We want to sell a tracked robot kit online to schools, clubs and people learning to program at home. They get a small tank base with motors, a programmable board and a wireless link to a laptop, and they add their own sensors on a flat top. Plan on 10,000 a year. It should sell for about 90 euros, so I'd like it to cost us no more than 40 to make, without cells. Parcels get dropped, so it has to survive a metre's fall in its carton. When something does break, we want to post one part or swap it quickly at the returns bench.

It should fit a 280 x 250 mm shelf space and weigh under 1.2 kg with cells. It carries half a kilo, and someone will lean a hand on it, so allow 100 N on the top. About 20 cm/s is fast enough, but it should climb a 20 degree ramp fully loaded and turn on the spot. Users should be able to raise the body by at least 30 mm with just a screwdriver, to get over cables and door sills. Their program needs to know how far each track has moved, to a millimetre.

Run it at 7.2 V from ordinary rechargeable AA cells (up to 14.5 x 50.5 mm). The board has to take Arduino-pattern shields and the common 2.4 GHz plug-in radios with two rows of ten pins, 2 mm pitch, 22 mm apart. The top should take a standard hobby servo, screw pattern 49 x 10 mm. Beginners will connect the pack backwards and jam the tracks, and neither should kill it, because those are the returns that eat the margin. It's for indoor use, so no waterproofing.

## Design

## What the tracks must push and the body must bear

I size at the limits: 1.2 kg plus 0.5 kg of load, or 16.7 N. On the 20 degree ramp that needs 16.7 × sin 20 = 5.7 N, or 2.9 N a track. At a rolling radius of 30 mm this is 0.09 N m per drive wheel. Turning on the spot, with axles 184 mm apart, tracks 185 mm apart and a friction coefficient of 0.8, takes 0.8 × 16.7 / 2 × 184 / 261 = 4.7 N a track, or 0.14 N m: the weight rests under the four wheels, 261 mm apart on the diagonal. With bearing and tread losses I allow 0.2 N m for running. Even at a friction coefficient of 1 the floor accepts only 8.4 N × 30 mm = 0.25 N m per track.

For the worst static case I put the whole hand load on one wheel: 100 N plus a quarter of the weight, about 105 N.

## Raising the body: four legs that lock in teeth

Larger wheels would give one fixed height. Instead each wheel sits on a leg that swings about a pivot in the body. The pivots are 88 mm apart and the axle is 48 mm from its pivot, so swinging from level to 55 degrees down lifts the body 37 mm. Length is greatest with level legs: 184 mm between axles plus 64 mm of wheel and tread, or 248 mm.

A friction clamp could hold any angle. But 105 N at 48 mm is 5.0 N m, and at a radius of 16.5 mm and a friction coefficient of 0.3 that needs about 1,000 N of clamping, on plastic that creeps. So a ring of 72 teeth enters a toothed socket in the body and locks every 5 degrees. If only a third of the roughly 53 socket teeth bear, each takes 17 N on a root 1.06 × 2.6 mm, about 6 MPa in shear and 16 in bending.

A bent steel retainer drops into a groove at the leg's inner end. Slackening its two screws four turns lets it rise far enough to free the leg.

## Two motors, inside the pivots

Four motors would add two motors, gear trains, encoders and drivers. Two give enough torque, so the cost target settles it. The front legs use the same shells with just the axle and its bushes inside.

A 24.2 mm motor doesn't fit across a case that is 19.5 mm thick. I lay it along the pivot, in a barrel on the inner shell that reaches into the body. Its wires leave through the pivot and twist only when a leg is reset.

A wheel mounted outside its bearing would stand 21 mm further out on each side and make the robot 267 mm wide. So the outer shell has a 36.6 mm drum that reaches into the wheel. Width over the hubs is then 225 mm, and the wheel's middle plane passes through the outer axle bush.

## From 7,000 rpm to a walking pace

At 20 cm/s the wheel turns at 64 rpm. Three spur stages of 12:50, 12:60 and 12:50 give 86.8:1 and 81 rpm free, or 25 cm/s. Two stages would need wheels of about 112 teeth, 56 mm across at module 0.5, and the leg is 34.8 mm wide.

Cells, fuses and bridge let about 1.9 A flow at stall, so the motor gives 15 mN m. At 75% efficiency the wheel gets 0.015 × 86.8 × 0.75 = 0.98 N m, well above the 0.2 needed. The last teeth then carry 0.98 / 0.0125 = 78 N. I make that mesh 7.3 mm wide, with an acetal pinion against glass-filled nylon. I estimate 45 and 60 MPa at the roots, still to be tested.

The second gear's 60-tooth wheel overlaps the axle's end, so the steel axle stops 0.7 mm short of it and runs only in the outer shell, in bushes at both ends of a 21 mm boss.

## A tread for changing axle distances

Between level and steepest legs the axle distance goes from 184 to 134 mm, which changes the tread's path by about 100 mm. A corded toothed belt would need a tensioner to take up that length. A plain rubber loop, 397 mm long when free, stretches 15 to 40% and needs none. I estimate a pull of 9 N a run with the legs steepest and 27 N with them level. Two level runs put 54 N on an axle, which with the 105 N from above makes 118 N. At 9 N the rim can pass at most 2 × 9 × 27.5 mm = 0.5 N m, about twice what the floor accepts. Guide lugs run in a groove in the wheels and keep the tread on.

## Body and deck at 10,000 a year

Taken as a plain box, the body has about 39,400 mm² of wall. In 1 mm steel that is 309 g, against 83 g in 2 mm ABS. Steel would take the kit from 1.04 to 1.27 kg, over the limit, and the leg housings and screw bosses would be extra pieces. The tub is therefore injection moulded, with a slide on each side for the sockets. Most moulded walls have 0.6 degrees of draft.

Leg shells come in two hands, two of each per robot. One toothed sleeve, turned half round, serves both hands. Wheels are moulded in two halves and glued, because the hollow under their rims would otherwise be trapped in the mould. The retainers, 40,000 a year, come from a progressive die.

The deck is routed from 1.6 mm circuit-board laminate. A moulded deck would need another large tool, and here extra holes are just drilling.

## Counting millimetres

A disc with four dark vanes on the wheel axle, read by two sensors, would give 16 states a turn, or 12 mm of travel each. On the first gear, which turns 20.8 times per wheel turn, the same disc gives 333 states, or 188 / 333 = 0.57 mm.

## Cells, wiring and beginners' mistakes

Six AA cells lie in two rows, one above the other, between the leg housings. A resettable fuse joins the rows, so no lead is unprotected. The battery plug is keyed, and the main switch's transistors block a reversed pack. Each motor driver limits its current to 2 A and has its own resettable fuse, which opens after seconds of stall.

Each motor's two leads pass a shared plug and a choke apiece on the tub floor and a second plug above the leg housing, then rise through a deck port to screw terminals. Encoder leads plug in under the controller's edge.

## Building it, and the returns bench

Each leg is built as a unit (a drive leg is also tested), pushed into the tub and locked by its retainer. Its wheel goes on next, with the set screw tightened on the axle's flat. Chokes, battery, deck, controller, shield and radio follow from above, and the treads are stretched on last. A bad leg unplugs and comes out whole. The radio plugs in. An upright wire aerial would stand 27 mm above it, where a leaning hand can come down, so the radio is the version with a printed aerial.

## Check against the brief

- **Cost:** not costed. Two motors, shared shells, one sleeve and the laminate deck serve it. Prices must be in before tools are ordered.
- **Size:** met, 248 × 225 mm with level legs.
- **Mass:** met, about 1.04 kg.
- **Half-kilo load:** met. On a 40 mm strip of deck across the tub's 83 mm opening, 5 × 83 / 4 = 104 N mm over 17 mm³ is 6 MPa, and the laminate's bending strength is over 300.
- **100 N hand:** to be tested. The deck sags on to the upper cells 0.25 mm below it, so what the cells, their holder and the ribs under its ends can bear has to be worked out first. So has a hand on the shield, which presses on the controller through the header pins.
- **Speed:** to be tested. It is 25 cm/s free and about 20 at 0.2 N m.
- **Ramp and turning:** met on torque. Grip is to be tested, and so is tipping on the ramp with the legs steepest and the load at the rear.
- **Body height:** met, 37 mm from level to steepest legs, with a screwdriver. It is slow: shield, controller, deck and tread come off first.
- **Track travel:** met in resolution, at 0.57 mm a count. Accuracy over a distance is to be tested, because a stretched rubber tread creeps on its wheels unseen. The ramp's 2.9 N can shift it 2.9 / (27 − 9) × 25% / 1.4 = 2.9%, or 3 mm in 100: a miss. The count must move to the idle front wheels, which need gears for it. Their shells have the seats for gears, disc and sensors, but a way for the sensors' leads past the motor leads under the cells has to be worked out.
- **Cells:** met in size and voltage: the bays are 14.65 mm across, and 155 mm long inside for 3 × 50.5 = 151.5 mm of cells plus contacts. Safe charging is a miss: it needs the diode and hatch described below.
- **Shields and radio:** met, both at once. With plain pins on the shield that carries the radio, a user's own shield could only take its place. So that one has stacking sockets, and another fits on top, 11 mm above it, where the radio reaches 7. The upper shield covers the printed aerial, so the radio's range beneath it is to be tested.
- **Quick swaps:** to be tested. Legs and boards come out whole, but a leg needs the shield, controller, deck and tread off first. A drive leg also needs its cable tie cut and the battery out, because its plug lies under the cells. If that proves too slow, the plug must move.
- **Servo:** met on 27 mm spacers, because the cells lie close under its window. Four must be packed in the carton, with M3 screws for both ends; they aren't in the parts list yet. The lower screws are countersunk, and so are the deck's holes from below: the cells leave no room there for other heads. The deck comes off to fit them.
- **Reversed pack, jammed track, carton drop:** to be tested. The carton and its padding have to be designed before the drop.

How the cells are charged and renewed stays open. Renewing the cells also means taking the deck off, so they are charged in place through the battery plug. The controller's power jack doesn't charge them, and the instructions must say so. Alkaline cells fit too and can burst on a charger, so a diode must block charging in place and a screwed hatch let the cells out. Room and lost voltage have to be worked out.

## Shut-in cells and a creeping tread

The model that follows doesn't have the hatch, the diode or the front counters yet. All three hold up its release.

design.py (build123d, millimetres) builds the pieces and their assembly, and ends with product, the parts list, where each made piece names the folder of its shop programs. Its other words: bodies: what moves as one, the first standing still; joins: how the copies of a body hold; joints: a tree, each at 0 in the pose drawn; couples: gears, screws, belts and cables; rolls: how it runs on the floor; springs: their two ends; cables: drawn only; order: each copy with the way it comes from, and how far; show: about six seconds of the product at work; along: threaded on before the wire is fixed; beside: lies by the product; carries: the load of its use; yearly: how many are made in a year; spec: the ratings, loads, sizes and flows of such a product; drives: what moves each axis; tools: tool points with their payload. Part 1 of 2:

FILE: design.py
"""Rover 5 tracked chassis with deck, controller, I/O shield and radio link."""
import math
from functools import cache

from build123d import *


DRAFT = 0.6  # degrees, on every moulded wall
SLOPE = math.tan(math.radians(DRAFT))
LEAD_IN, LONG_LEAD_IN = 0.3, 0.8  # chamfers on what goes together, and on what is put back by feel

# Setting of the legs, in degrees below level: the rear pair stands high, so the body leans forward.
REAR_ANGLE, FRONT_ANGLE = 50, 15
LEG_RANGE = (0, 55)  # lifts the body by 37
LEG_PULL, LEG_OUT = 5, 44  # drawn out this far, a leg is free of its teeth with its stub still guided, and free of the tub

# Tub. Its origin is midway between the four leg pivots, x forward, y to the left.
TUB_L, TUB_W, TUB_WALL = 167, 87, 2
RIM_Z, BOTTOM_Z = 36, -13
CHIN_X, CHIN_Z = 66, 7  # the slant under each end
PIVOT_X = 44
CONE_D, CONE_TIP_D, CONE_H, RECESS_D = 55, 44, 7, 41.2  # slimmer at the root, so that the cone doesn't sink
SOCKET_D, SOCKET_H, SOCKET_MOUTH = 36.6, 2, 24  # toothed ring in the recess, open to the ground
HOUSING_W, HOUSING_Y, HOUSING_Z, HOUSING_R = 44, 12.2, 23.5, 3  # under the deck
GUIDE_Z = 18  # walls beside the cell holder
CORNER_X, CORNER_Y, CORNER_D, CORNER_DEPTH = 77.5, 33.5, 6, 12
RIB = 1.6
TUB_FILLET = TUB_WALL / 2  # inside corners between walls
CHOKE_X, CHOKE_Y, CHOKE_Z, CHOKE_D, CHOKE_L, CHOKE_LEAD = 11, 20, -5.5, 7, 26, 2  # across the floor of the middle bay
CRADLE_W, CRADLE_SPAN = 14, 20
HOLDER_GUIDE_X = 72  # ribs that centre the holder

# Retainer, inside the tub
RETAINER_W, RETAINER_T, RETAINER_BEND = 20, 1, 1
RETAINER_Y, RETAINER_TOE, RETAINER_DROP = 11.85, 22, 24.5  # outer face of the fork, free edge of the foot, length of the fork
RETAINER_R, FORK_R, FORK_W = 3, 0.8, 9.4  # fork
RETAINER_SCREWS, RETAINER_TURNS, TAPPING_PITCH = [(-6, 18), (6, 18)], 4, 0.99
RETAINER_BOSS_L = 7.5  # with the retainer lifted, nearly three full turns of each screw stay in it

# Leg. Its origin is on the pivot, in the seam: x toward the wheel, z outward.
SEAM_Y = 64
LEG_W, LEG_END_R, LEG_WALL, LEG_EDGE, LEG_BEND = 34.8, 17.7, 1.6, 0.6, 15
LEG_FILLET, ROOT_FILLET = LEG_WALL / 2, LEG_WALL / 4  # inside corners between walls, and at the foot of a boss
INNER_Z, OUTER_Z = -10.5, 9
DRUM_D, DRUM_Z = 36.6, 32
EARS, EAR_D = [(-7, 13), (-7, -13)], 8.8
TAIL_R, TAIL_ANGLE, TAIL_D, TAIL_RIB_D = 17, -9, 7.6, 7  # the last screw's ear runs on along the drum as a rib
MARKS, MARK_R, MARK_D, MARK_DEPTH, MARK_ANGLE = 5, 11.5, 5, 0.2, 58  # round recesses in the drum's face
SEAT_D, SEAT_Z = 5.2, 2  # counterbores of the case screws
PEG_D, PEG_L, PEG_BOSS_D = 2, 3, 4.2
BUMP_D, BUMP_H, INNER_BUMP_H = 5.4, 1.4, 2.5
BOARD_POSTS, ENCODER_Z, ENCODER_T = [(0, 0), (-10, 0)], -1.2, 1.2  # the posts end in the seam, and the sensors stand 1.6 over the disc
POST_WEB = 1.2  # it ties the rear post to the peg's boss, so the mould has no fin there
BOARD_PINS, BOARD_PIN_D, BOARD_PIN_HOLE = [(-5, -5), (-5, 5)], 1.5, 1.7  # they locate the board until it is screwed down
BARREL_D, BARREL_BORE, BARREL_Z = 27.8, 24.5, -45.4
KEYS, KEY_D = [(-3.6, 11.8), (3.6, 11.8)], 5  # screw bosses along the barrel, which key the sleeve
LEAD_HOLE, LEAD_SLOT = (0, -10.55), (5.6, 3.1, 0.6)  # beside the motor; it passes the encoder's plug
THRUST_D, THRUST_OFFSET, THRUST_PLAY = 3.2, 2.1, 0.2  # post behind the axle, off its centre to clear the second gear
BEARING_D, BEARING_BORE, BEARING_Z, BEARING_WAIST = 9, 4.6, 11, 21.5  # the axle's boss in the drum, with a bush at each end

# Toothed sleeve: 72 teeth give steps of 5 degrees.
INDEX_TEETH, INDEX_TIP_D, INDEX_ROOT_D, INDEX_Z, INDEX_PLAY = 72, 33.7, 31.9, -23, 0.05
SLEEVE_D, SLEEVE_Z, SLEEVE_PLAY = 31.5, -47, 0.1
SHOULDER_D, SHOULDER_Z = 17, -49.8  # it stops the leg with its groove under the retainer
STUB_D, STUB_Z, STUB_BORE, STUB_HOLE = 11, -56.5, 6.8, 11.3
NECK_D, NECK_Z = 8.8, (-53.4, -51.7)  # groove for the retainer

# Gears, greased: 12:50, 12:60 and 12:50 make 86.8 to 1
# At 0.98 N m the last teeth carry 78 N: about 45 MPa in the acetal pinion (it yields at 65), and 60 in the glass-filled wheel (100).
MODULE, PRESSURE_ANGLE, SHIFT, BACKLASH = 0.5, 20, 0.4, (0.03, 0.08)  # backlash: off a pinion's tooth, off a wheel's
PINION_ADDENDUM, ROOT_R = 0.9 * MODULE, 0.3 * MODULE
PINION_TEETH, FIRST_TEETH, SECOND_TEETH, OUTPUT_TEETH = 12, 50, 60, 50
MESH_ANGLES = (9, -9.5, -18)  # lines of centres, from the motor to the axle
PINION_Z = (-8, -4)
FIRST_Z = (-6.7, -4.5, 0.5)  # back of the wheel, its face, end of the pinion
SECOND_Z = (-3.7, -1, 7.1)
OUTPUT_Z = (-0.3, 7, 9.1)  # back, face, end of the hub
OUTPUT_WEB, OUTPUT_HUB_D, OUTPUT_RIM_D = 2.3, 8, 19.5
END_PLAY = 0.15
PIN_D, PIN_PLAY = 2.5, 0.14
FIRST_PIN, SECOND_PIN = (-9.4, 18), (-11, 22)  # where it starts, length
DISC_D, DISC_HUB_D, DISC_BORE, DISC_T, DISC_VANES = 22, 10, 7.6, 0.2, 4

# Motor, 280 frame
MOTOR_D, MOTOR_FLATS, MOTOR_L, MOTOR_CAP = 24.2, 18.3, 30.8, 6
MOTOR_BOSS_D, MOTOR_BOSS_H, MOTOR_SHAFT_D, MOTOR_SHAFT_L = 6.2, 1.5, 2, 6.5
MOTOR_SCREWS, MOTOR_TAB_X, MOTOR_TAB_L = [(-6, 0), (6, 0)], 6, 2.5

# Axle and hub
AXLE_D, AXLE_Z = 4, (OUTPUT_Z[0], 48.1)
COLLAR_D, COLLAR_T = 7, 1  # thrust collar
FLAT_DEPTH, FLAT_PLAY = 1, 0.1  # the wheel's bore has the same flat, and stops on its shoulder
BUSH_D, BUSH_BORE, BUSH_L, BUSH_FLANGE_D, BUSH_FLANGE_T = 5.5, 4.05, 4, 9.5, 0.75  # bore as pressed in
BUSH_GRIP = 0.05  # the axle's collar and the wheel keep the bushes in their seats
HUB_D, HUB_L, HUB_BORE, HUB_CHAMFER = 8, 14.3, 4.05, 0.4
SET_D, SET_PITCH, SET_L, SET_Z = 2.5, 0.45, 3, 12.2  # M2.5, as in a DIN 705 collar of this size; a straight key clears the flange
PRESS, FILLED_PRESS = 0.08, 0.04  # interference of a knurl in plain plastic, and in glass-filled, which stretches less

# Wheel. Its origin is in its middle plane, z outward.
WHEEL_Z = 28.5  # from the leg's seam
WHEEL_D, WHEEL_W, FLANGE_T, RIM_D, RIM_T = 60, 34, 1.8, 55, 1.6
WHEEL_BORE, GROOVE_D, GROOVE_W = 43, 47, 5.2
LAP_D, LAP_L, LAP_DEPTH, LAP_PLAY = 45.1, 2, 2.2, 0.16  # joint of the two halves
SPOKES, SPOKE_W, SPOKE_Z, SLOT_W, SLOT_R = 5, 5.8, (6, 12), 2.2, (6.6, 19.5)
NAVE_D, NAVE_BORE, NAVE_Z, HUB_Z = 12.6, 4.3, 4.5, 5.7

# Tread
# Rubber of 50 Shore A, 397 long when free. With the legs steepest, as set and level it is stretched 15, 28 and 40%, and each run pulls 9, 18 and 27 N;
# the rim then passes 0.45, 0.9 and 1.3 N m, twice or more what the robot's weight lets the tread pass to the floor.
TREAD_W, TREAD_RIBS = 30, 40
TREAD_SECTION = (2.5, 2.3, 1.6)  # on the wheels: band, height of a rib, depth of the hollow under it
TREAD_FREE_SPAN, TREAD_FREE_SECTION = 105, (2.6, 3.4, 2.6)  # as it leaves the mould
TREAD_SQUEEZE = 0.2  # it presses into the rims
CREST, VALLEY, HOLLOW_LEAN = 0.39, 0.27, 0.13  # flats, and how much narrower the hollow is than the rib, as parts of the pitch
LUG_W, LUG_H, LUG_BASE, LUG_TIP = 4.4, 3.3, 0.36, 0.17  # guide lugs inside; base and tip as parts of the pitch

# Cells and holder
CELL_D, CELL_L, CELL_PITCH, CELL_BAY = 14.3, 50.3, 15.6, 14.65  # the bay takes the largest AA cell of IEC 60086
HOLDER_L, HOLDER_W, HOLDER_H, HOLDER_END, HOLDER_Z = 158, 16.7, 30, 1.5, 20.8
CLIP_L, CLIP_RISE, CLIP_PITCH, HOLDER_WAIST = 26, 2.8, 66, 11
STUD_D, STUD_H, SPRING_D, TAB_T = 5, 0.5, 8, 0.3
PACK_FUSE = (1, 7.5, 9)  # body of the strap between the two rows

# Deck
BOARD_T = 1.6
DECK_X, DECK_W, DECK_CORNER = (-102.5, 97.5), 124, 10
WAIST_X, WAIST_DEPTH = (-40.5, 44.5), 3
WINDOW_X, WINDOW_L, WINDOW_W = -43, 41.5, 20.5  # a standard servo's pattern; the cells lie close under it, so a servo stands on 27 mm spacers
SERVO_HOLES = (49, 10, 4)
SERVO_SINK = 1.2  # countersinks under the deck, 6.4 across, for M3 heads: the cells leave no room for others
MAST_X, MAST_D = -85.5, 14.5
PORT_X, PORT_PITCH, PORT_COUNT, PORT_Y, PORT_D = -63.3, 33, 5, 29.7, 10  # the last two pairs lie under the controller
DECK_PAIRS = [  # x, y, diameter; each has its twin at -y
    (-99, 8.3, 3.5), (-99, 18.3, 3.5), (-95, 25.7, 3.5), (-95, 43.5, 3.5), (-90.5, 45.4, 3.5), (-90.5, 59, 3.5), (-79.5, 59, 3.5),
    (-40.3, 29.7, 3.5), (-40.3, 43.5, 3.5), (-7.1, 29.7, 3.5), (-7.1, 43.5, 3.5), (-11, 16, 3.5), (-11, 52.3, 3.5), (13.5, 52.3, 3.5),
    (18, 44.6, 3.2), (82.3, 44.6, 3.2), (94, 45.5, 3.2), (57.2, 53, 6.2), (80.3, 53, 8), (CORNER_X, CORNER_Y, 3.2), (-CORNER_X, CORNER_Y, 3.2)]

# Boards, in the tub's x and y
CONTROLLER_X, CONTROLLER_W, BOARD_R = (14.5, 94.5), 90, 3
SPACER_L, SPACER_AF, M3_HOLE = 10, 5.5, 3.2
SPACERS = [(23.5, 38.4), (86.6, 39), (25.8, -29.5), (81.5, -39.5)]  # the last stands on the deck over the tub's wall, as a prop under the keys
PITCH, PIN_HOLE, CONTACT_GRIP = 2.54, 1, 0.02
SOCKET_HIGH, STACK_GAP, HEADER_PIN, HEADER_OUT, PIN_TAIL = 8.5, 2.5, 0.64, 6.8, 3  # the shield's pins stand in the sockets and keep it this gap above them
DIGITAL_X, ANALOG_X, STACK_Y = 27.2, 27.2 + 19 * PITCH, 19.5  # Arduino shield pattern
STACK = [(DIGITAL_X, STACK_Y, 8), (DIGITAL_X, STACK_Y - 8.6 * PITCH, 8), (ANALOG_X, STACK_Y, 6), (ANALOG_X, STACK_Y - 7 * PITCH, 6)]  # x, y of pin 1, pins
SHIELD_X, SHIELD_Y = (24.7, 79), (-32, 27.5)
SHIELD_NOSE, SHIELD_HOLE = (15, 3.5), (29.3, -28.3)  # width and reach of the tab under the radio
MOTOR_TERMINAL, POWER_TERMINAL, TERMINAL_PITCH, TERMINAL_MOUTH = (33.3, 40.5), (63.5, 40.5), 5.08, (3.8, 3.5)
BRIDGES = [(MOTOR_TERMINAL[0] + 2 * k * TERMINAL_PITCH, 14.5) for k in range(2)]  # in line with their poles, under the shield
BRIDGE_BODY, BRIDGE_SPAN, BRIDGE_PITCH = (5, 4.4, 1.1), 6.4, 0.65  # HTSSOP-16
ENCODER_SOCKETS = [(56, 42.5), (76.5, 42.5)]  # left and right: under the controller's edge, facing out
RADIO_W, RADIO_L, RADIO_T, RADIO_NOSE = 24.4, 27.6, 0.8, (9, 6.5)  # XBee pattern: two rows of ten pins at 2 mm, 22 apart
RADIO_ROWS, RADIO_PITCH, RADIO_PINS, RADIO_FIRST = 22, 2, 10, 2.6
RADIO_SOCKET_H, RADIO_BAR, RADIO_PIN, RADIO_HOLE = 4.3, 1.5, 0.5, 0.8
RADIO_ON_SHIELD, RADIO_ON_ADAPTER = (55.5, -6), (0, 10.5)  # middle of the radio's rear edge
ADAPTER_W, ADAPTER_L, ADAPTER_R, ADAPTER_HOLES, ADAPTER_HOLE_D = 26, 41, 2.5, (20, 35), 3.1
ADAPTER_AT, ADAPTER_TURN = (166, 1.5), 3
ENCODER_X, ENCODER_W, ENCODER_NECK, ENCODER_NOTCH = (-12.5, 17), 27, (-2, 16), (11, 13.6)
MOTOR_PLUG, SMALL_PLUG, ENCODER_PLUG = (18, 9, 7), (13, 7, 5.5), (6.3, 6, 2.9)  # mated: length, width, height
MOTOR_PLUG_AT, CELL_LEAD_Y = (48, 35.5), -26.5
CELL_PLUG_AT, LEG_PLUG_AT = (88, 0), (0, 3.7)  # on the deck under the controller's front edge, and on the floor of the middle bay
TIE_AT, TIE_BUNDLE = (17.5, 35.5, 27), 5
MOTOR_LEAD, CELL_LEAD, ENCODER_LEAD, LEAD_BEND = 1.6, 1.3, 2.2, 3.1  # diameters, and the bend radius in diameters

# Screws: diameter, length, head diameter, head height
SMALL_SCREW, CASE_SCREW, DECK_SCREW = (2.2, 6.5, 4.2, 1.8), (2.6, 8, 4.9, 2.15), (2.9, 9.5, 5.5, 2.4)
RETAINER_SCREW, MOTOR_SCREW, BOARD_SCREW = (2.2, 9.5, 4.2, 1.8), (2, 4, 4, 1.6), (3, 6, 5.6, 2.4)
SMALL_PILOT, CASE_PILOT, DECK_PILOT = 1.7, 2.05, 2.3
SMALL_HOLE, CASE_HOLE, MOTOR_HOLE = 2.5, 2.9, 2.2


def polar(at, radius, angle):
    return at[0] + radius * math.cos(math.radians(angle)), at[1] + radius * math.sin(math.radians(angle))


FIRST_AT = polar((0, 0), MODULE * (PINION_TEETH + FIRST_TEETH) / 2, MESH_ANGLES[0])
SECOND_AT = polar(FIRST_AT, MODULE * (PINION_TEETH + SECOND_TEETH) / 2, MESH_ANGLES[1])
AXLE_AT = polar(SECOND_AT, MODULE * (PINION_TEETH + OUTPUT_TEETH) / 2, MESH_ANGLES[2])
TAIL_AT = polar(AXLE_AT, TAIL_R, TAIL_ANGLE)
THRUST_AT = polar(AXLE_AT, THRUST_OFFSET, MESH_ANGLES[2])
PEGS = [(-15.1, 0), polar(AXLE_AT, 15.9, -120)]
RATIO = FIRST_TEETH * SECOND_TEETH * OUTPUT_TEETH / PINION_TEETH**3
SIDES = (1, -1)
CORNERS = [(end, side) for end in (-1, 1) for side in SIDES]  # rear left, rear right, front left, front right
DECK_Z = RIM_Z + BOARD_T
CONTROLLER_Z = DECK_Z + SPACER_L
SHIELD_Z = CONTROLLER_Z + BOARD_T + SOCKET_HIGH + STACK_GAP
UP = (Align.CENTER, Align.CENTER, Align.MIN)
DOWN = (Align.CENTER, Align.CENTER, Align.MAX)


def leg_plane(end, side):
    """A leg's frame in the tub's."""
    angle = math.radians(FRONT_ANGLE if end > 0 else REAR_ANGLE)
    return Plane((end * PIVOT_X, side * SEAM_Y, 0), (end * math.cos(angle), 0, -math.sin(angle)), (0, side, 0))


REAR_AXLE, FRONT_AXLE = (leg_plane(end, -end).from_local_coords(AXLE_AT) for end in (-1, 1))
WHEELBASE = math.hypot(FRONT_AXLE.X - REAR_AXLE.X, FRONT_AXLE.Z - REAR_AXLE.Z)
LEAN = math.degrees(math.atan2(FRONT_AXLE.Z - REAR_AXLE.Z, FRONT_AXLE.X - REAR_AXLE.X))
TREAD_IN = RIM_D / 2 - TREAD_SQUEEZE
TREAD_OUT = TREAD_IN + sum(TREAD_SECTION[:2])


# Features that many pieces share


def tapered(sketch, start, end, draft=DRAFT):
    """A flat sketch drawn from height start to end, narrowing on the way (widening, if draft is negative)."""
    neutral = Plane((0, 0, start), z_dir=(0, 0, end - start))
    straight = [Solid.extrude(face.moved(Location((0, 0, start))), (0, 0, end - start)) for face in sketch.faces()]
    return Compound([s.draft([f for f in s.faces() if abs(f.normal_at().Z) < 0.5], neutral, draft) for s in straight])


def posts(places, d, start, end, draft=DRAFT):
    """Round posts or pins, d across at height start, narrowing toward end."""
    length = abs(end - start)
    tip = d / 2 - length * math.tan(math.radians(draft))
    planes = [Plane((*at, start), z_dir=(0, 0, end - start)) for at in places]
    return Compound([Solid.make_cone(d / 2, tip, length, p) if draft else Solid.make_cylinder(d / 2, length, p) for p in planes])


def drill(places, d, start, end, draft=0):
    add(posts(places, d, start, end, draft), mode=Mode.SUBTRACT)


def lead_in(places, d, mouth, way, size=LEAD_IN):
    """Chamfers of holes that run up (way 1) or down (-1) from the height of their mouths."""
    return posts(places, d + 2 * size, mouth, mouth + way * 2 * size, 45)


def round_room(room, mouth, radius):
    """Rounds the edges of a core, but for those at its mouth: they are the moulding's inside corners."""
    fillet([edge for edge in room.edges() if abs(edge.center().Z - mouth) > 0.01], radius)


def rims(part, z, places, d):
    """The round edges at height z, about d across, that lie round the places."""
    level = part.edges().filter_by(GeomType.CIRCLE).filter_by_position(Axis.Z, z - 0.01, z + 0.01)
    return [edge for edge in level if abs(2 * edge.radius - d) < 0.6 and any((edge.arc_center - Vector(*at, z)).length < 0.01 for at in places)]


def rectangle(x0, x1, y0, y1, radius=0):
    with BuildSketch() as outline:
        with Locations(((x0 + x1) / 2, (y0 + y1) / 2)):
            Rectangle(abs(x1 - x0), abs(y1 - y0))
        if radius:
            fillet(outline.vertices(), radius)
    return outline.sketch


def index_outline(grow=0):
    """The teeth that set a leg's angle; grow moves them outward."""
    step, corners = 360 / INDEX_TEETH, []
    for k in range(INDEX_TEETH):
        for d, part in ((INDEX_ROOT_D, -0.38), (INDEX_TIP_D, -0.14), (INDEX_TIP_D, 0.14), (INDEX_ROOT_D, 0.38)):
            corners.append(polar((0, 0), d / 2 + grow, (k + part) * step))
    with BuildSketch() as outline:
        Polygon(*corners, align=None)
    return outline.sketch


@cache
def gear_outline(teeth):
    """Involute teeth with rounded roots, the first on +x. Pinions are shifted out and wheels in, so the centre distances stay standard."""
    shift, addendum, thinned = (SHIFT, PINION_ADDENDUM, BACKLASH[0]) if teeth == PINION_TEETH else (-SHIFT, MODULE, BACKLASH[1])
    pitch, alpha = MODULE * teeth / 2, math.radians(PRESSURE_ANGLE)
    base, tip, root = pitch * math.cos(alpha), pitch + addendum + MODULE * shift, pitch - MODULE * (1.25 - shift)
    thick = MODULE * (math.pi / 2 + 2 * shift * math.tan(alpha)) - thinned
    foot = base if base > root + ROOT_R else root

    def flank(k, side, r):
        roll = math.acos(min(base / r, 1))
        half = thick / (2 * pitch) + math.tan(alpha) - alpha - math.tan(roll) + roll
        return polar((0, 0), r, 360 * k / teeth + side * math.degrees(half))

    with BuildSketch() as outline:
        with BuildLine():
            for k in range(teeth):
                for side in SIDES:
                    ThreePointArc(*(flank(k, side, r) for r in (foot, (foot + tip) / 2, tip)))
                    if foot > root:
                        Line(flank(k, side, root), flank(k, side, foot))
                Line(flank(k, -1, tip), flank(k, 1, tip))
                Line(flank(k, 1, root), flank(k + 1, -1, root))
        make_face()
        fillet([v for v in outline.vertices() if math.hypot(v.X, v.Y) < root + 0.01], ROOT_R)
    return outline.sketch.faces()[0]


def toothed(teeth, start, end):
    return Solid.extrude(gear_outline(teeth).moved(Location((0, 0, start))), (0, 0, end - start))


# Tub


def tub_block(inset=0):
    """The tub's outside, or with inset its inside. The side walls are formed by slides and stand upright outside."""
    x, y = TUB_L / 2 - inset, TUB_W / 2 - inset
    knee = x - (RIM_Z - CHIN_Z) * SLOPE
    half = [(CHIN_X - 0.45 * inset, BOTTOM_Z + inset), (knee, CHIN_Z + 0.35 * inset), (x, RIM_Z)]
    with BuildPart() as block:
        with BuildSketch(Plane.XZ):
            Polygon(*half, *((-a, b) for a, b in half[::-1]), align=None)
        extrude(amount=y if inset else y + CONE_H, both=True)
        if inset:
            add(tapered(rectangle(-TUB_L, TUB_L, -y, y), RIM_Z, BOTTOM_Z), mode=Mode.INTERSECT)
    return block.part


def housings(inset=0):
    """The four boxes over the legs' sleeves, or with inset the pockets in them, which are open to the ground."""
    reach = TUB_W / 2 - inset - (RIM_Z - BOTTOM_Z) * SLOPE if inset else TUB_W
    with BuildPart() as boxes:
        for end, side in CORNERS:
            half = HOUSING_W / 2 - inset
            plan = rectangle(end * PIVOT_X - half, end * PIVOT_X + half, side * (HOUSING_Y + inset), side * reach, HOUSING_R - inset)
            add(tapered(plan, HOUSING_Z - inset, BOTTOM_Z - 1, -DRAFT))
        fillet(boxes.edges().group_by(Axis.Z)[-1], TUB_FILLET if inset else RETAINER_BEND)
    return boxes.part


def socket_plane(end, side):
    """On a pivot, at the tub's side face: z outward, y toward the ground."""
    return Plane((end * PIVOT_X, side * TUB_W / 2, 0), (side, 0, 0), (0, side, 0))


def retainer_screws():
    return [(end * PIVOT_X + x, side * y) for end, side in CORNERS for x, y in RETAINER_SCREWS]


def corner_bosses():
    return [(end * CORNER_X, side * CORNER_Y) for end, side in CORNERS]


@cache
def tub_room():
    """What the core leaves open, round the housings, ribs, bosses and cradles."""
    with BuildPart() as room:
        add(tub_block(TUB_WALL))
        add(housings(), mode=Mode.SUBTRACT)
        round_room(room, RIM_Z, TUB_FILLET)
        for end, side in CORNERS:
            x, y = end * CORNER_X, side * CORNER_Y
            ribs = [(rectangle(x - end * RIB, x, y, side * TUB_W), RIM_Z), (rectangle(x - end * 0.5, end * TUB_L, y - CORNER_D / 2 - 0.1, y + CORNER_D / 2 + 0.1), RIM_Z),
                    (rectangle(end * PIVOT_X, end * TUB_L, side * (HOUSING_Y + 0.2), side * (HOUSING_Y + 0.2 + RIB)), GUIDE_Z),
                    (rectangle(end * HOLDER_GUIDE_X - RIB / 2, end * HOLDER_GUIDE_X + RIB / 2, side * (HOLDER_W / 2 + 0.35), side * (HOUSING_Y + 1)), GUIDE_Z)]
            for along in (-1, 1):
                y = side * (CHOKE_Y + along * CRADLE_SPAN / 2)
                ribs.append((rectangle(end * (CHOKE_X - CRADLE_W / 2), end * (CHOKE_X + CRADLE_W / 2), y - RIB / 2, y + RIB / 2), CHOKE_Z - 0.5))
            for plan, top in ribs:
                add(tapered(plan, top, BOTTOM_Z, -DRAFT), mode=Mode.SUBTRACT)
        for end in SIDES:
            for start, rise in ((-3 * HOLDER_END, 0), (0.2, 3.5)):  # a stepped rib carries each end of the holder
                ledge = rectangle(end * (HOLDER_L / 2 + start), end * TUB_L, -RIB / 2, RIB / 2)
                add(tapered(ledge, HOLDER_Z - HOLDER_H / 2 + rise, BOTTOM_Z, -DRAFT), mode=Mode.SUBTRACT)
            with BuildSketch(Plane.XZ):
                with Locations((end * CHOKE_X, CHOKE_Z)):
                    Circle(CHOKE_D / 2 + 0.03)
            extrude(amount=CHOKE_Y + CRADLE_SPAN / 2 + RIB, both=True)
        drill(corner_bosses(), CORNER_D, RIM_Z, BOTTOM_Z, -DRAFT)
    return room.part


@cache
def socket_room():
    """The toothed opening for a sleeve."""
    with BuildSketch() as opening:
        add(index_outline(INDEX_PLAY))
        add(rectangle(-SOCKET_MOUTH / 2, SOCKET_MOUTH / 2, 0, INDEX_TIP_D / 2 + 1))
    with BuildPart() as room:
        add(tapered(opening.sketch, SOCKET_H, -TUB_WALL - 1))
        add(lead_in([(0, 0)], INDEX_ROOT_D, SOCKET_H, -1, LONG_LEAD_IN))
    return room.part


@cache
def make_tub():
    with BuildPart() as cone:
        with BuildSketch(Plane.XZ) as section:
            Polygon((0, 0), (CONE_D / 2, 0), (CONE_TIP_D / 2, CONE_H), (RECESS_D / 2 + 0.12, CONE_H), (RECESS_D / 2, 0.5), (SOCKET_D / 2 + 0.1, 0.5),
                    (SOCKET_D / 2, SOCKET_H), (0, SOCKET_H), align=None)
            fillet(section.vertices().group_by(Axis.Y)[-1].sort_by(Axis.X)[-1], 1.2)
        revolve(axis=Axis.Z)
    teeth = socket_room()
    with BuildPart() as tub:
        with Locations((0, 0, BOTTOM_Z)):
            Box(TUB_L, TUB_W, RIM_Z - BOTTOM_Z, align=UP)
        with Locations(*(socket_plane(*corner) for corner in CORNERS)):
            add(cone.part)
        add(tub_block(), mode=Mode.INTERSECT)
        add(tub_room(), mode=Mode.SUBTRACT)
        add(housings(TUB_WALL), mode=Mode.SUBTRACT)
        with Locations(*(socket_plane(*corner) for corner in CORNERS)):
            add(teeth, mode=Mode.SUBTRACT)
            drill([(0, 0)], STUB_HOLE, -TUB_WALL - 1, HOUSING_Y - TUB_W / 2 - 1)
        add(posts(retainer_screws(), 2 * RETAINER_SCREW[0], HOUSING_Z - 1, HOUSING_Z - RETAINER_BOSS_L))
        drill(retainer_screws(), SMALL_PILOT + 0.1, HOUSING_Z, HOUSING_Z - RETAINER_BOSS_L, DRAFT)
        drill(corner_bosses(), DECK_PILOT, RIM_Z, RIM_Z - CORNER_DEPTH, DRAFT)
        drill(corner_bosses(), CORNER_D - 2.4, BOTTOM_Z, RIM_Z - CORNER_DEPTH - TUB_WALL, DRAFT)  # cored from below
    return tub.part


@cache
def make_retainer():
    """Foot on z = 0; its fork hangs down behind the housing, over the neck of the sleeve."""
    back, outer = RETAINER_Y - RETAINER_T, RETAINER_BEND + RETAINER_T
    with BuildPart() as retainer:
        with BuildSketch(Plane.YZ) as section:
            Polygon((back, -RETAINER_DROP), (RETAINER_Y, -RETAINER_DROP), (RETAINER_Y, 0), (RETAINER_TOE, 0), (RETAINER_TOE, RETAINER_T), (back, RETAINER_T), align=None)
            fillet(section.vertices().sort_by_distance((RETAINER_Y, 0))[0], RETAINER_BEND)
            fillet(section.vertices().sort_by_distance((back, RETAINER_T))[0], outer)
        extrude(amount=RETAINER_W / 2, both=True)
        fillet(retainer.edges().filter_by(Axis.Z).group_by(Axis.Y)[-1], RETAINER_R)
        with BuildSketch(Plane.XZ):
            with Locations((0, -HOUSING_Z - FORK_W / 2)):
                SlotCenterToCenter(FORK_W, FORK_W, rotation=90)
        extrude(amount=-RETAINER_TOE, mode=Mode.SUBTRACT)
        fillet(retainer.edges().filter_by(Axis.Y).group_by(Axis.Z)[0], FORK_R)
        drill(RETAINER_SCREWS, SMALL_HOLE, 0, RETAINER_T)
    return retainer.part


# Leg


def leg_outline(inset=0):
    """The gear case: straight from the pivot, then bent down to the drum. The outer outline has the screws' ears."""
    half, radius, x0 = LEG_W / 2 - inset, DRUM_D / 2 - 0.1 - inset, EARS[0][0]
    top, nose, bottom = (polar(AXLE_AT, radius, turn - LEG_BEND) for turn in (90, 0, -90))
    knees = [(p[0] - (y - p[1]) / math.tan(math.radians(LEG_BEND)), y) for p, y in ((top, half), (bottom, -half))]
    with BuildSketch() as outline:
        Circle(LEG_END_R - inset)
        add(rectangle(x0, LEG_W, -LEG_W, LEG_W), mode=Mode.SUBTRACT)
        with BuildLine():
            Polyline(bottom, knees[1], (x0, -half), (x0, half), knees[0], top)
            ThreePointArc(top, nose, bottom)
        make_face()
        if not inset:
            with Locations(*EARS):
                Circle(EAR_D / 2)
            with Locations(TAIL_AT):
                Circle(TAIL_D / 2)
            fillet([v for v in outline.vertices() if v.X < x0 - 1 or v.X > AXLE_AT[0] + radius / 2], 2)
        fillet([outline.vertices().sort_by_distance(knee)[0] for knee in knees], 10)
    return outline.sketch


def case(end, drum):
    """One half of the gear case as a solid, from the seam to the face at end."""
    with BuildPart() as half:
        add(tapered(leg_outline(), 0, end))
        fillet(half.faces().sort_by(Axis.Z)[-1 if end > 0 else 0].edges(), LEG_EDGE)
        if drum:
            add(posts([AXLE_AT], DRUM_D, 0, DRUM_Z))
            fillet(half.faces().sort_by(Axis.Z)[-1].edges(), 1)
            add(posts([TAIL_AT], TAIL_RIB_D, 0, DRUM_Z - 2))
    return half.part


@cache
def inner_room():
    floor = INNER_Z + LEG_WALL
    with BuildPart() as room:
        add(tapered(leg_outline(LEG_WALL), 0, floor))
        drill(EARS, EAR_D - 1, 0, floor, -DRAFT)
        drill([TAIL_AT], TAIL_D, 0, floor, -DRAFT)
        drill(PEGS, PEG_BOSS_D, 0, floor, -DRAFT)
        round_room(room, 0, LEG_FILLET)
        drill([FIRST_AT], BUMP_D, FIRST_Z[0] - END_PLAY, floor, -DRAFT)
        drill([SECOND_AT], BUMP_D, SECOND_Z[0] - END_PLAY, floor, -DRAFT)
        drill([THRUST_AT], THRUST_D, AXLE_Z[0] - THRUST_PLAY, floor, -DRAFT)
        fillet(rims(room, floor, [FIRST_AT, SECOND_AT], BUMP_D) + rims(room, floor, [THRUST_AT], THRUST_D), ROOT_FILLET)
        add(tapered(rectangle(SECOND_AT[0] - 0.5, SECOND_AT[0] + 0.5, -LEG_W, LEG_W), floor + 2.8, floor, -DRAFT), mode=Mode.SUBTRACT)
    return room.part


@cache
def outer_room():
    floor, drum_floor = OUTER_Z - LEG_WALL, DRUM_Z - LEG_WALL
    with BuildPart() as drum:
        add(posts([AXLE_AT], DRUM_D - 2 * LEG_WALL, 0, drum_floor))
        drill([TAIL_AT, SECOND_AT], BUMP_D, 0, drum_floor, -DRAFT)
        drill(PEGS, PEG_BOSS_D, 0, drum_floor, -DRAFT)
        round_room(drum, 0, LEG_FILLET)
        drill([AXLE_AT], BEARING_D, BEARING_Z, drum_floor, -DRAFT)
        fillet(rims(drum, drum_floor, [AXLE_AT], BEARING_D), LEG_FILLET)
    with BuildPart() as room:
        add(tapered(leg_outline(LEG_WALL), 0, floor))
        drill([*EARS, TAIL_AT], EAR_D - 1, 0, floor, -DRAFT)
        drill(PEGS, PEG_BOSS_D, 0, floor, -DRAFT)
        round_room(room, 0, LEG_FILLET)
        drill(BOARD_POSTS, 2 * SMALL_SCREW[0], ENCODER_Z + ENCODER_T, floor, -DRAFT)
        drill([FIRST_AT], BUMP_D, FIRST_Z[2] + END_PLAY, floor, -DRAFT)
        drill([SECOND_AT], BUMP_D, SECOND_Z[2] + END_PLAY, floor, -DRAFT)
        fillet(rims(room, floor, BOARD_POSTS[:1], 2 * SMALL_SCREW[0]) + rims(room, floor, [FIRST_AT], BUMP_D), ROOT_FILLET)
        web = rectangle(PEGS[0][0], BOARD_POSTS[1][0], -POST_WEB / 2, POST_WEB / 2)
        add(tapered(web, ENCODER_Z + ENCODER_T, floor, -DRAFT), mode=Mode.SUBTRACT)
        add(drum.part)
        with Locations(*(Location(AXLE_AT, MESH_ANGLES[2] + turn) for turn in (-55, 55, 110, 180))):  # ribs that brace the axle's boss
            add(tapered(rectangle(0, DRUM_D / 2, -0.5, 0.5), BEARING_Z + 8, drum_floor, -DRAFT), mode=Mode.SUBTRACT)
    return room.part


@cache
def make_inner_shell_a():
    bore = posts([(0, 0)], BARREL_BORE, INNER_Z, BARREL_Z, -DRAFT)
    with BuildPart() as slot:  # it runs out through the fillets on both sides of the floor
        with BuildSketch(Plane.XY.offset(INNER_Z)) as plan:
            with Locations(LEAD_HOLE):
                RectangleRounded(*LEAD_SLOT)
        extrude(amount=-2 * LEG_FILLET)
        add(bore, mode=Mode.INTERSECT)
        extrude(plan.sketch, LEG_WALL + LEG_FILLET)
    with BuildPart() as shell:
        add(case(INNER_Z, drum=False))
        add(inner_room(), mode=Mode.SUBTRACT)
        add(posts([(0, 0)], BARREL_D, INNER_Z, BARREL_Z))
        add(bore, mode=Mode.SUBTRACT)
        fillet([edge for d in (BARREL_D, BARREL_BORE) for edge in rims(shell, INNER_Z, [(0, 0)], d)], LEG_FILLET)
        add(posts(KEYS, KEY_D, INNER_Z, BARREL_Z))
        add(posts([SECOND_AT], BUMP_D, INNER_Z, INNER_Z - INNER_BUMP_H, 3))
        drill([(0, 0)], MOTOR_BOSS_D + 0.1, INNER_Z, INNER_Z + LEG_WALL)
        drill(MOTOR_SCREWS, MOTOR_HOLE, INNER_Z, INNER_Z + LEG_WALL)
        add(slot.part, mode=Mode.SUBTRACT)
        drill(KEYS, SMALL_PILOT, BARREL_Z, BARREL_Z + SMALL_SCREW[1], DRAFT)
        drill([FIRST_AT], PIN_D + 0.02, FIRST_PIN[0], 0, -DRAFT)
        drill([SECOND_AT], PIN_D + 0.02, SECOND_PIN[0], 0, -DRAFT)
        drill(EARS, CASE_PILOT, 0, -CASE_SCREW[1], DRAFT)
        drill(PEGS, PEG_D + 0.1, 0, -2 * PEG_L, DRAFT)
        for places, d, mouth in ((PEGS, PEG_D + 0.1, 0), ([FIRST_AT], PIN_D, FIRST_Z[0] - END_PLAY), ([SECOND_AT], PIN_D, SECOND_Z[0] - END_PLAY)):
            add(lead_in(places, d, mouth, -1), mode=Mode.SUBTRACT)
        drill([TAIL_AT], CASE_HOLE, 0, -SEAT_Z)
        drill([TAIL_AT], SEAT_D, -SEAT_Z, INNER_Z, -DRAFT)
    return shell.part


@cache
def make_outer_shell_a():
    with BuildPart() as shell:
        add(case(OUTER_Z, drum=True))
        add(outer_room(), mode=Mode.SUBTRACT)
        add(posts([*BOARD_POSTS, FIRST_AT], BUMP_D, OUTER_Z, OUTER_Z + BUMP_H, 10))
        fillet(shell.edges().filter_by_position(Axis.Z, OUTER_Z + BUMP_H - 0.01, OUTER_Z + BUMP_H + 0.01).filter_by(GeomType.CIRCLE), 0.5)
        add(posts(PEGS, PEG_D, 0, -PEG_L, 2))
        add(posts(BOARD_PINS, BOARD_PIN_D, ENCODER_Z, OUTER_Z - LEG_WALL, -DRAFT))
        add(posts(BOARD_PINS, BOARD_PIN_D, ENCODER_Z, ENCODER_Z - LONG_LEAD_IN, 20))
        for end in (0, DRUM_Z):
            drill([AXLE_AT], BEARING_BORE, BEARING_WAIST, end, -DRAFT)
        for start, way in ((BEARING_Z, 1), (DRUM_Z, -1)):
            drill([AXLE_AT], BUSH_D - BUSH_GRIP, start, start + way * BUSH_L)
            add(lead_in([AXLE_AT], BUSH_D, start, way), mode=Mode.SUBTRACT)
        drill([polar(AXLE_AT, MARK_R, MARK_ANGLE + k * 360 / MARKS) for k in range(MARKS)], MARK_D, DRUM_Z, DRUM_Z - MARK_DEPTH, 10)
        drill([FIRST_AT], PIN_D + 0.02, sum(FIRST_PIN) + 0.3, 0, -DRAFT)
        drill([SECOND_AT], PIN_D + 0.02, sum(SECOND_PIN) + 0.3, 0, -DRAFT)
        for at, gear in ((FIRST_AT, FIRST_Z), (SECOND_AT, SECOND_Z)):
            add(lead_in([at], PIN_D, gear[2] + END_PLAY, 1), mode=Mode.SUBTRACT)
        drill([polar(SECOND_AT, 0.7, MESH_ANGLES[2]), TAIL_AT], 3, DRUM_Z, sum(SECOND_PIN) + 2, DRAFT)  # cores the pin's boss and the rib
        drill(BOARD_POSTS, SMALL_PILOT, 0, OUTER_Z - LEG_WALL + 0.4, DRAFT)
        drill(BOARD_POSTS, 1.2, OUTER_Z - LEG_WALL, OUTER_Z + BUMP_H)
        drill(EARS, CASE_HOLE, 0, SEAT_Z)
        drill(EARS, SEAT_D, SEAT_Z, OUTER_Z, -DRAFT)
        drill([TAIL_AT], CASE_PILOT, 0, OUTER_Z - LEG_WALL, DRAFT)
    return shell.part


def other_hand(shape):
    with BuildPart() as twin:
        mirror(shape, Plane.XZ)
    return twin.part


@cache
def make_inner_shell_b():
    return other_hand(make_inner_shell_a())


@cache
def make_outer_shell_b():
    return other_hand(make_outer_shell_a())


@cache
def sleeve_room():
    with BuildPart() as room:
        add(posts([(0, 0)], BARREL_D + 2 * SLEEVE_PLAY, INNER_Z, BARREL_Z))
        add(posts(KEYS, KEY_D + 2 * SLEEVE_PLAY, INNER_Z, BARREL_Z))
        for places, d, size in (([(0, 0)], BARREL_D, LEG_FILLET), (KEYS, KEY_D, 0.5)):  # the lead-in clears the fillet at the barrel's foot
            add(lead_in(places, d + 2 * SLEEVE_PLAY, INNER_Z, -1, size))
        with BuildSketch(Plane.XZ):  # a funnel leads the wires into the stub
            Polygon((0, BARREL_Z), (0, SHOULDER_Z), (STUB_BORE / 2, SHOULDER_Z), (SHOULDER_D / 2, BARREL_Z), align=None)
        revolve(axis=Axis.Z)
    return room.part


@cache
def make_sleeve():
    with BuildPart() as sleeve:
        add(tapered(index_outline(), INNER_Z, INDEX_Z))
        add(posts([(0, 0)], SLEEVE_D, INDEX_Z, INNER_Z + 1, -45), mode=Mode.INTERSECT)  # leads the teeth in
        add(posts([(0, 0)], SLEEVE_D, INDEX_Z, SLEEVE_Z))
        add(posts([(0, 0)], SHOULDER_D, SLEEVE_Z, SHOULDER_Z, 30))
        add(posts([(0, 0)], STUB_D, SHOULDER_Z, NECK_Z[1]))
        add(posts([(0, 0)], NECK_D, *NECK_Z, 0))
        add(posts([(0, 0)], STUB_D - 0.1, NECK_Z[0], STUB_Z))
        chamfer(sleeve.edges().group_by(Axis.Z)[0], LONG_LEAD_IN)
        chamfer(sleeve.edges().filter_by_position(Axis.Z, NECK_Z[0] - 0.01, NECK_Z[0] + 0.01).filter_by(GeomType.CIRCLE).sort_by(SortBy.RADIUS)[-1], LEAD_IN)
        add(sleeve_room(), mode=Mode.SUBTRACT)
        drill([(0, 0)], STUB_BORE, SHOULDER_Z, STUB_Z, -DRAFT)
        drill(KEYS, SMALL_HOLE, BARREL_Z, SLEEVE_Z)
    return sleeve.part


# Drive


@cache
def make_pinion():
    with BuildPart() as pinion:
        add(toothed(PINION_TEETH, *PINION_Z))
        drill([(0, 0)], MOTOR_SHAFT_D - PRESS, *PINION_Z)
        chamfer(pinion.edges().filter_by(lambda e: e.is_closed).sort_by(Axis.Z)[0], 0.3)
    return pinion.part


def compound_gear(teeth, back, face, end):
    with BuildPart() as gear:
        add(toothed(teeth, back, face))
        add(toothed(PINION_TEETH, face, end))
        drill([(0, 0)], PIN_D + PIN_PLAY, back, end)
        chamfer(gear.edges().filter_by(lambda e: e.is_closed).sort_by(Axis.Z)[0], 0.3)
    return gear.part


@cache
def make_first_gear():
    return compound_gear(FIRST_TEETH, *FIRST_Z)


@cache
def make_second_gear():
    return compound_gear(SECOND_TEETH, *SECOND_Z)


@cache
def make_output_gear():
    back, face, end = OUTPUT_Z
    with BuildPart() as gear:
        add(toothed(OUTPUT_TEETH, back, face))
        for way, rim, hub in ((-1, back, back), (1, face, end)):
            web = (back + face + way * OUTPUT_WEB) / 2
            drill([(0, 0)], OUTPUT_RIM_D, web, rim, -2)
            add(posts([(0, 0)], OUTPUT_HUB_D, web, hub))
        drill([(0, 0)], AXLE_D - FILLED_PRESS, back, end)
        chamfer(gear.edges().group_by(Axis.Z)[-1].sort_by(SortBy.RADIUS)[0], 0.3)
    return gear.part


@cache
def make_encoder_disc():
    """Four dark vanes on the pale gear, with gaps as wide, give 16 states a turn."""
    with BuildPart() as disc:
        with BuildSketch():
            Circle(DISC_D / 2)
            with PolarLocations(0, DISC_VANES):
                Polygon((0, 0), polar((0, 0), DISC_D, 180 / DISC_VANES), polar((0, 0), DISC_D, 360 / DISC_VANES), align=None, mode=Mode.SUBTRACT)
            Circle(DISC_HUB_D / 2)
            Circle(DISC_BORE / 2, mode=Mode.SUBTRACT)
        extrude(amount=DISC_T)
    return disc.part


AXLE_L = AXLE_Z[1] - AXLE_Z[0]
COLLAR_Z = OUTPUT_Z[2] - AXLE_Z[0]
FLAT_L = AXLE_Z[1] - WHEEL_Z - NAVE_Z
AXLE_PROFILE = [(0, 0), (AXLE_D / 2 - 0.3, 0), (AXLE_D / 2, 0.6), (AXLE_D / 2, COLLAR_Z), (COLLAR_D / 2 - 0.2, COLLAR_Z), (COLLAR_D / 2, COLLAR_Z + 0.2),
                (COLLAR_D / 2, COLLAR_Z + COLLAR_T - 0.2), (COLLAR_D / 2 - 0.2, COLLAR_Z + COLLAR_T), (AXLE_D / 2, COLLAR_Z + COLLAR_T),
                (AXLE_D / 2, AXLE_L - 0.4), (AXLE_D / 2 - 0.4, AXLE_L), (0, AXLE_L)]


@cache
def make_axle():
    """The short end is knurled for the output gear; the flat clocks the wheel and stops it, and the set screw bears on it."""
    with BuildPart() as axle:
        with BuildSketch(Plane.XZ):
            Polygon(*AXLE_PROFILE, align=None)
        revolve(axis=Axis.Z)
        with Locations((0, AXLE_D - FLAT_DEPTH, AXLE_L)):
            Box(AXLE_D, AXLE_D, FLAT_L, align=DOWN, mode=Mode.SUBTRACT)
    return axle.part


# Wheel and tread


@cache
def make_hub():
    """Knurled along its length, and pressed into the wheel with its screw over the bore's flat."""
    with BuildPart() as hub:
        Cylinder(HUB_D / 2, HUB_L, align=UP)
        chamfer(hub.edges().filter_by(GeomType.CIRCLE), HUB_CHAMFER)
        drill([(0, 0)], HUB_BORE, 0, HUB_L)
        add(lead_in([(0, 0)], HUB_BORE, 0, 1), mode=Mode.SUBTRACT)
        with BuildSketch(Plane.XZ):
            with Locations((0, SET_Z)):
                Circle(SET_D / 2)
        extrude(amount=-HUB_D, mode=Mode.SUBTRACT)
    return hub.part


def wheel_half(joint):
    """Flange, rim and inner tube, hollow between the two; joint closes the section from the tube's outside to the bore."""
    face, under = WHEEL_W / 2, WHEEL_W / 2 - FLANGE_T
    rim_lean = (under - GROOVE_W / 2) * SLOPE
    with BuildPart() as half:
        with BuildSketch(Plane.XZ) as section:
            Polygon((WHEEL_D / 2, face), (WHEEL_D / 2, under), (RIM_D / 2, under), (RIM_D / 2 - rim_lean, GROOVE_W / 2), (RIM_D / 2 - RIM_T + rim_lean, GROOVE_W / 2),
                    (RIM_D / 2 - RIM_T, under), (GROOVE_D / 2 + 0.3, under), (GROOVE_D / 2, 0), *joint, (WHEEL_BORE / 2 + 0.25, face), align=None)
            fillet(section.vertices().group_by(Axis.Y)[-1], 0.7)
        revolve(axis=Axis.Z)
    return half.part


@cache
def make_outer_wheel():
    low, high = SPOKE_Z
    bore = WHEEL_BORE / 2
    lap = LAP_D / 2 - 0.04
    joint = [(LAP_D / 2, 0), (lap, LEAD_IN - LAP_L), (lap - LEAD_IN, -LAP_L), (bore + 0.15, -LAP_L), (bore, low), (NAVE_D / 2 - 0.3, low), (NAVE_D / 2 - 0.5, NAVE_Z),
             (0, NAVE_Z), (0, HUB_Z), ((HUB_D - PRESS) / 2, HUB_Z), ((HUB_D - PRESS) / 2, HUB_Z + 2.8),
             (HUB_D / 2 + 0.01, high - 0.4), (HUB_D / 2 + 0.3, high), (bore + 0.1, high)]
    with BuildSketch() as windows:
        Circle(bore - 0.3)
        Circle(NAVE_D / 2, mode=Mode.SUBTRACT)
        with PolarLocations(bore / 2, SPOKES, start_angle=90):
            Rectangle(bore, SPOKE_W, mode=Mode.SUBTRACT)
        fillet([v for v in windows.vertices() if math.hypot(v.X, v.Y) > bore / 2], 2)
        fillet([v for v in windows.vertices() if math.hypot(v.X, v.Y) < bore / 2], 0.8)
        with PolarLocations(sum(SLOT_R) / 2, SPOKES, start_angle=90):
            RectangleRounded(SLOT_R[1] - SLOT_R[0], SLOT_W, 0.4)
    with BuildPart() as wheel:
        add(wheel_half(joint))
        add(tapered(windows.sketch, low, high, -DRAFT), mode=Mode.SUBTRACT)
        with BuildSketch(Plane.XY.offset(NAVE_Z)):
            Circle(NAVE_BORE / 2)
            with Locations((0, AXLE_D / 2 - FLAT_DEPTH + FLAT_PLAY + NAVE_BORE / 2)):
                Rectangle(NAVE_D, NAVE_BORE, mode=Mode.SUBTRACT)
        extrude(amount=HUB_Z - NAVE_Z, mode=Mode.SUBTRACT)
        chamfer(wheel.edges(Select.LAST).group_by(Axis.Z)[0], LEAD_IN)
    return wheel.part


@cache
def make_inner_wheel():
    lap = (LAP_D + LAP_PLAY) / 2
    return wheel_half([(lap + LEAD_IN, 0), (lap, LEAD_IN), (lap - 0.04, LAP_DEPTH), (WHEEL_BORE / 2 + 0.05, LAP_DEPTH)])


TREAD_MID = (TREAD_IN + TREAD_OUT) / 2


def tread_length(span):
    return 2 * span + 2 * math.pi * TREAD_MID


def on_tread(span, s, radius):
    """The point s along the tread's middle line from the middle of the lower run, radius from the line between the axles."""
    length = tread_length(span)
    s = (s + span / 2) % length
    way, s = (1, s) if s < length / 2 else (-1, s - length / 2)
    x, y = polar((min(s, span) - span / 2, 0), radius, math.degrees(max(s - span, 0) / TREAD_MID) - 90)
    return way * x, way * y

@cache
def make_tread(span=WHEELBASE, section=TREAD_SECTION):
    """A corrugated band round two wheels that stand span apart, with a row of lugs that run in their grooves."""
    pitch, (band, rib, hollow) = tread_length(span) / TREAD_RIBS, section
    lug = ((-LUG_BASE / 2, 0.5), (-LUG_TIP / 2, -LUG_H), (LUG_TIP / 2, -LUG_H), (LUG_BASE / 2, 0.5))
    with BuildPart() as tread:
        with BuildSketch():
            for low, wave, lean, mode in ((TREAD_IN + band, rib, 0, Mode.ADD), (TREAD_IN, hollow, HOLLOW_LEAN, Mode.SUBTRACT)):
                crest, valley = (CREST - lean) * pitch, (VALLEY + lean) * pitch
                steps = ((-crest / 2, wave), (crest / 2, wave), ((pitch - valley) / 2, 0), ((pitch + valley) / 2, 0))
                Polygon(*(on_tread(span, k * pitch + s, low + rise) for k in range(TREAD_RIBS) for s, rise in steps), align=None, mode=mode)
        extrude(amount=TREAD_W / 2, both=True)
        with BuildSketch():
            for k in range(TREAD_RIBS):
                Polygon(*(on_tread(span, (k + 0.5 + s) * pitch, TREAD_IN + rise) for s, rise in lug[::-1]), align=None)
        extrude(amount=LUG_W / 2, both=True)
    return tread.part


# Deck and circuit boards, bare


def deck_outline():
    x0, x1, y = *DECK_X, DECK_W / 2
    half = [(x1, y - DECK_CORNER), (x1 - DECK_CORNER, y), (WAIST_X[1], y), (WAIST_X[1] - WAIST_DEPTH, y - WAIST_DEPTH),
            (WAIST_X[0] + WAIST_DEPTH, y - WAIST_DEPTH), (WAIST_X[0], y), (x0 + DECK_CORNER, y), (x0, y - DECK_CORNER)]
    with BuildSketch() as outline:
        Polygon(*half, *((a, -b) for a, b in half[::-1]), align=None)
        fillet(outline.vertices(), 1)
        add(rectangle(WINDOW_X - WINDOW_L / 2, WINDOW_X + WINDOW_L / 2, -WINDOW_W / 2, WINDOW_W / 2, 0.8), mode=Mode.SUBTRACT)
    return outline.sketch


def deck_holes():
    pairs = DECK_PAIRS + [(PORT_X + k * PORT_PITCH, PORT_Y, PORT_D) for k in range(PORT_COUNT)]
    pairs += [(WINDOW_X + end * SERVO_HOLES[0] / 2, SERVO_HOLES[1] / 2, SERVO_HOLES[2]) for end in SIDES]
    return [(x, side * y, d) for x, y, d in pairs for side in SIDES] + [(MAST_X, 0, MAST_D)] + [(*at, M3_HOLE) for at in SPACERS[:3]]


def stack_pins():
    return [(x, y - k * PITCH) for x, y, count in STACK for k in range(count)]


def radio_pins(x, y):
    return [(x + side * RADIO_ROWS / 2, y - RADIO_FIRST - k * RADIO_PITCH) for side in SIDES for k in range(RADIO_PINS)]


def controller_outline():
    return rectangle(*CONTROLLER_X, -CONTROLLER_W / 2, CONTROLLER_W / 2, BOARD_R)


def shield_outline():
    (x, _), y, (width, reach) = RADIO_ON_SHIELD, SHIELD_Y[0], SHIELD_NOSE
    with BuildSketch() as outline:
        add(rectangle(*SHIELD_X, *SHIELD_Y))
        Polygon((x - width / 2, y), (x - width / 2 + reach, y - reach), (x + width / 2 - reach, y - reach), (x + width / 2, y), align=None)
        fillet(outline.vertices(), 1.5)
    return outline.sketch


def adapter_outline():
    return rectangle(-ADAPTER_W / 2, ADAPTER_W / 2, -ADAPTER_L / 2, ADAPTER_L / 2, ADAPTER_R)


def adapter_holes():
    return [(a * ADAPTER_HOLES[0] / 2, b * ADAPTER_HOLES[1] / 2) for a, b in CORNERS]


def encoder_outline():
    """Symmetric, so that one board serves both hands; the notch clears the first gear's pinion."""
    with BuildSketch() as outline:
        add(rectangle(ENCODER_NECK[0], ENCODER_X[1], -ENCODER_W / 2, ENCODER_W / 2))
        add(rectangle(*ENCODER_X, -ENCODER_NECK[1] / 2, ENCODER_NECK[1] / 2))
        fillet(outline.vertices(), 1)
        add(rectangle(ENCODER_NOTCH[0], 2 * ENCODER_X[1], -ENCODER_NOTCH[1] / 2, ENCODER_NOTCH[1] / 2, 3), mode=Mode.SUBTRACT)
    return outline.sketch


def board(outline, holes, thickness=BOARD_T):
    with BuildPart() as plate:
        with BuildSketch():
            add(outline)
            for d in sorted({hole[2] for hole in holes}):
                with Locations(*(hole[:2] for hole in holes if hole[2] == d)):
                    Circle(d / 2, mode=Mode.SUBTRACT)
        extrude(amount=thickness)
    return plate.part


@cache
def make_deck():
    servo = [(WINDOW_X + a * SERVO_HOLES[0] / 2, b * SERVO_HOLES[1] / 2) for a, b in CORNERS]
    with BuildPart() as deck:
        add(board(deck_outline(), deck_holes()))
        add(lead_in(servo, SERVO_HOLES[2], 0, 1, SERVO_SINK), mode=Mode.SUBTRACT)
    return deck.part


@cache
def make_controller():
    return board(controller_outline(), [(*at, M3_HOLE) for at in SPACERS] + [(*at, PIN_HOLE) for at in stack_pins()])


@cache
def make_shield():
    return board(shield_outline(), [(*SHIELD_HOLE, M3_HOLE)] + [(*at, PIN_HOLE) for at in stack_pins()] + [(*at, RADIO_HOLE) for at in radio_pins(*RADIO_ON_SHIELD)])


@cache
def make_adapter():
    return board(adapter_outline(), [(*at, ADAPTER_HOLE_D) for at in adapter_holes()] + [(*at, RADIO_HOLE) for at in radio_pins(*RADIO_ON_ADAPTER)])


@cache
def make_encoder_board():
    return board(encoder_outline(), [(*at, SMALL_HOLE) for at in BOARD_POSTS] + [(*at, BOARD_PIN_HOLE) for at in BOARD_PINS], ENCODER_T)


# Bought parts


@cache
def make_screw(d, length, head_d, head_h, pointed=True):
    tip = (0.1 * d, 0.8 * d) if pointed else (0.38 * d, 0.12 * d)
    with BuildPart() as screw:
        with BuildSketch(Plane.XZ) as section:
            Polygon((0, -length), (tip[0], -length), (d / 2, tip[1] - length), (d / 2, 0), (head_d / 2, 0), (head_d / 2, head_h), (0, head_h), align=None)
            fillet(section.vertices().sort_by_distance((head_d / 2, head_h))[0], 0.5 * head_h)
        revolve(axis=Axis.Z)
        with Locations(Location((0, 0, head_h)), Location((0, 0, head_h), (0, 0, 90))):
            Box(0.55 * head_d, 0.2 * d, 0.7 * head_h, align=DOWN, mode=Mode.SUBTRACT)
    return screw.part


@cache
def make_set_screw():
    with BuildPart() as screw:
        Cylinder(SET_D / 2, SET_L, align=DOWN)
        chamfer(screw.edges().group_by(Axis.Z)[0], 0.3)
        with BuildSketch():
            RegularPolygon(0.65, 6, major_radius=False)
        extrude(amount=-1.2, mode=Mode.SUBTRACT)
    return screw.part


@cache
def make_pin(length):
    with BuildPart() as pin:
        Cylinder(PIN_D / 2, length, align=UP)
        chamfer(pin.edges().filter_by(GeomType.CIRCLE), 0.25)
    return pin.part


@cache
def make_bush():
    """The flange stands on z = 0."""
    with BuildPart() as bush:
        add(posts([(0, 0)], BUSH_D, 0, BUSH_FLANGE_T - BUSH_L, 0))
        chamfer(bush.edges().group_by(Axis.Z)[0], 0.3)
        Cylinder(BUSH_FLANGE_D / 2, BUSH_FLANGE_T, align=UP)
        drill([(0, 0)], BUSH_BORE, BUSH_FLANGE_T, -BUSH_L)
    return bush.part


@cache
def make_spacer():
    with BuildPart() as spacer:
        with BuildSketch():
            RegularPolygon(SPACER_AF / 2, 6, major_radius=False, rotation=30)
            Circle(BOARD_SCREW[0] / 2, mode=Mode.SUBTRACT)
        extrude(amount=SPACER_L)
    return spacer.part


@cache
def make_motor():
    with BuildPart() as motor:
        for start, length, less in ((0, MOTOR_L - MOTOR_CAP, 0), (MOTOR_CAP - MOTOR_L, MOTOR_CAP, 1)):
            with BuildSketch(Plane.XY.offset(start)):
                Circle((MOTOR_D - less) / 2)
                Rectangle(2 * MOTOR_D, MOTOR_FLATS - less, mode=Mode.INTERSECT)
            extrude(amount=-length)
        fillet(motor.faces().sort_by(Axis.Z)[-1].edges(), 0.9)
        add(posts([(0, 0)], MOTOR_BOSS_D, -MOTOR_L - MOTOR_BOSS_H, MOTOR_BOSS_H, 0))
        with Locations(*((side * MOTOR_TAB_X, 0, -MOTOR_L) for side in SIDES)):
            Box(0.4, 2.4, MOTOR_TAB_L, align=DOWN)
        drill([(0, 0)], MOTOR_SHAFT_D + 0.04, MOTOR_BOSS_H, -MOTOR_L)
        drill(MOTOR_SCREWS, MOTOR_SCREW[0], 0, -MOTOR_SCREW[1])
    return motor.part


@cache
def make_motor_shaft():
    with BuildPart() as shaft:
        add(posts([(0, 0)], MOTOR_SHAFT_D, 0.1 - MOTOR_L, MOTOR_SHAFT_L, 0))
        chamfer(shaft.edges().group_by(Axis.Z)[-1], 0.2)
    return shaft.part


@cache
def make_choke():
    with BuildPart() as choke:
        Cylinder(CHOKE_D / 2, CHOKE_L)
        fillet(choke.edges().filter_by(GeomType.CIRCLE), 1.5)
        Cylinder(0.4, CHOKE_L + 2 * CHOKE_LEAD)
    return choke.part


@cache
def make_cell():
    with BuildPart() as cell:
        Cylinder(CELL_D / 2, CELL_L - 1.2, align=UP)
        chamfer(cell.edges().filter_by(GeomType.CIRCLE), 0.4)
        Cylinder(2.55, CELL_L, align=UP)
    return cell.part


HOLDER_INSIDE = HOLDER_L / 2 - HOLDER_END
CELLS_START = HOLDER_INSIDE - STUD_H - 3 * CELL_L
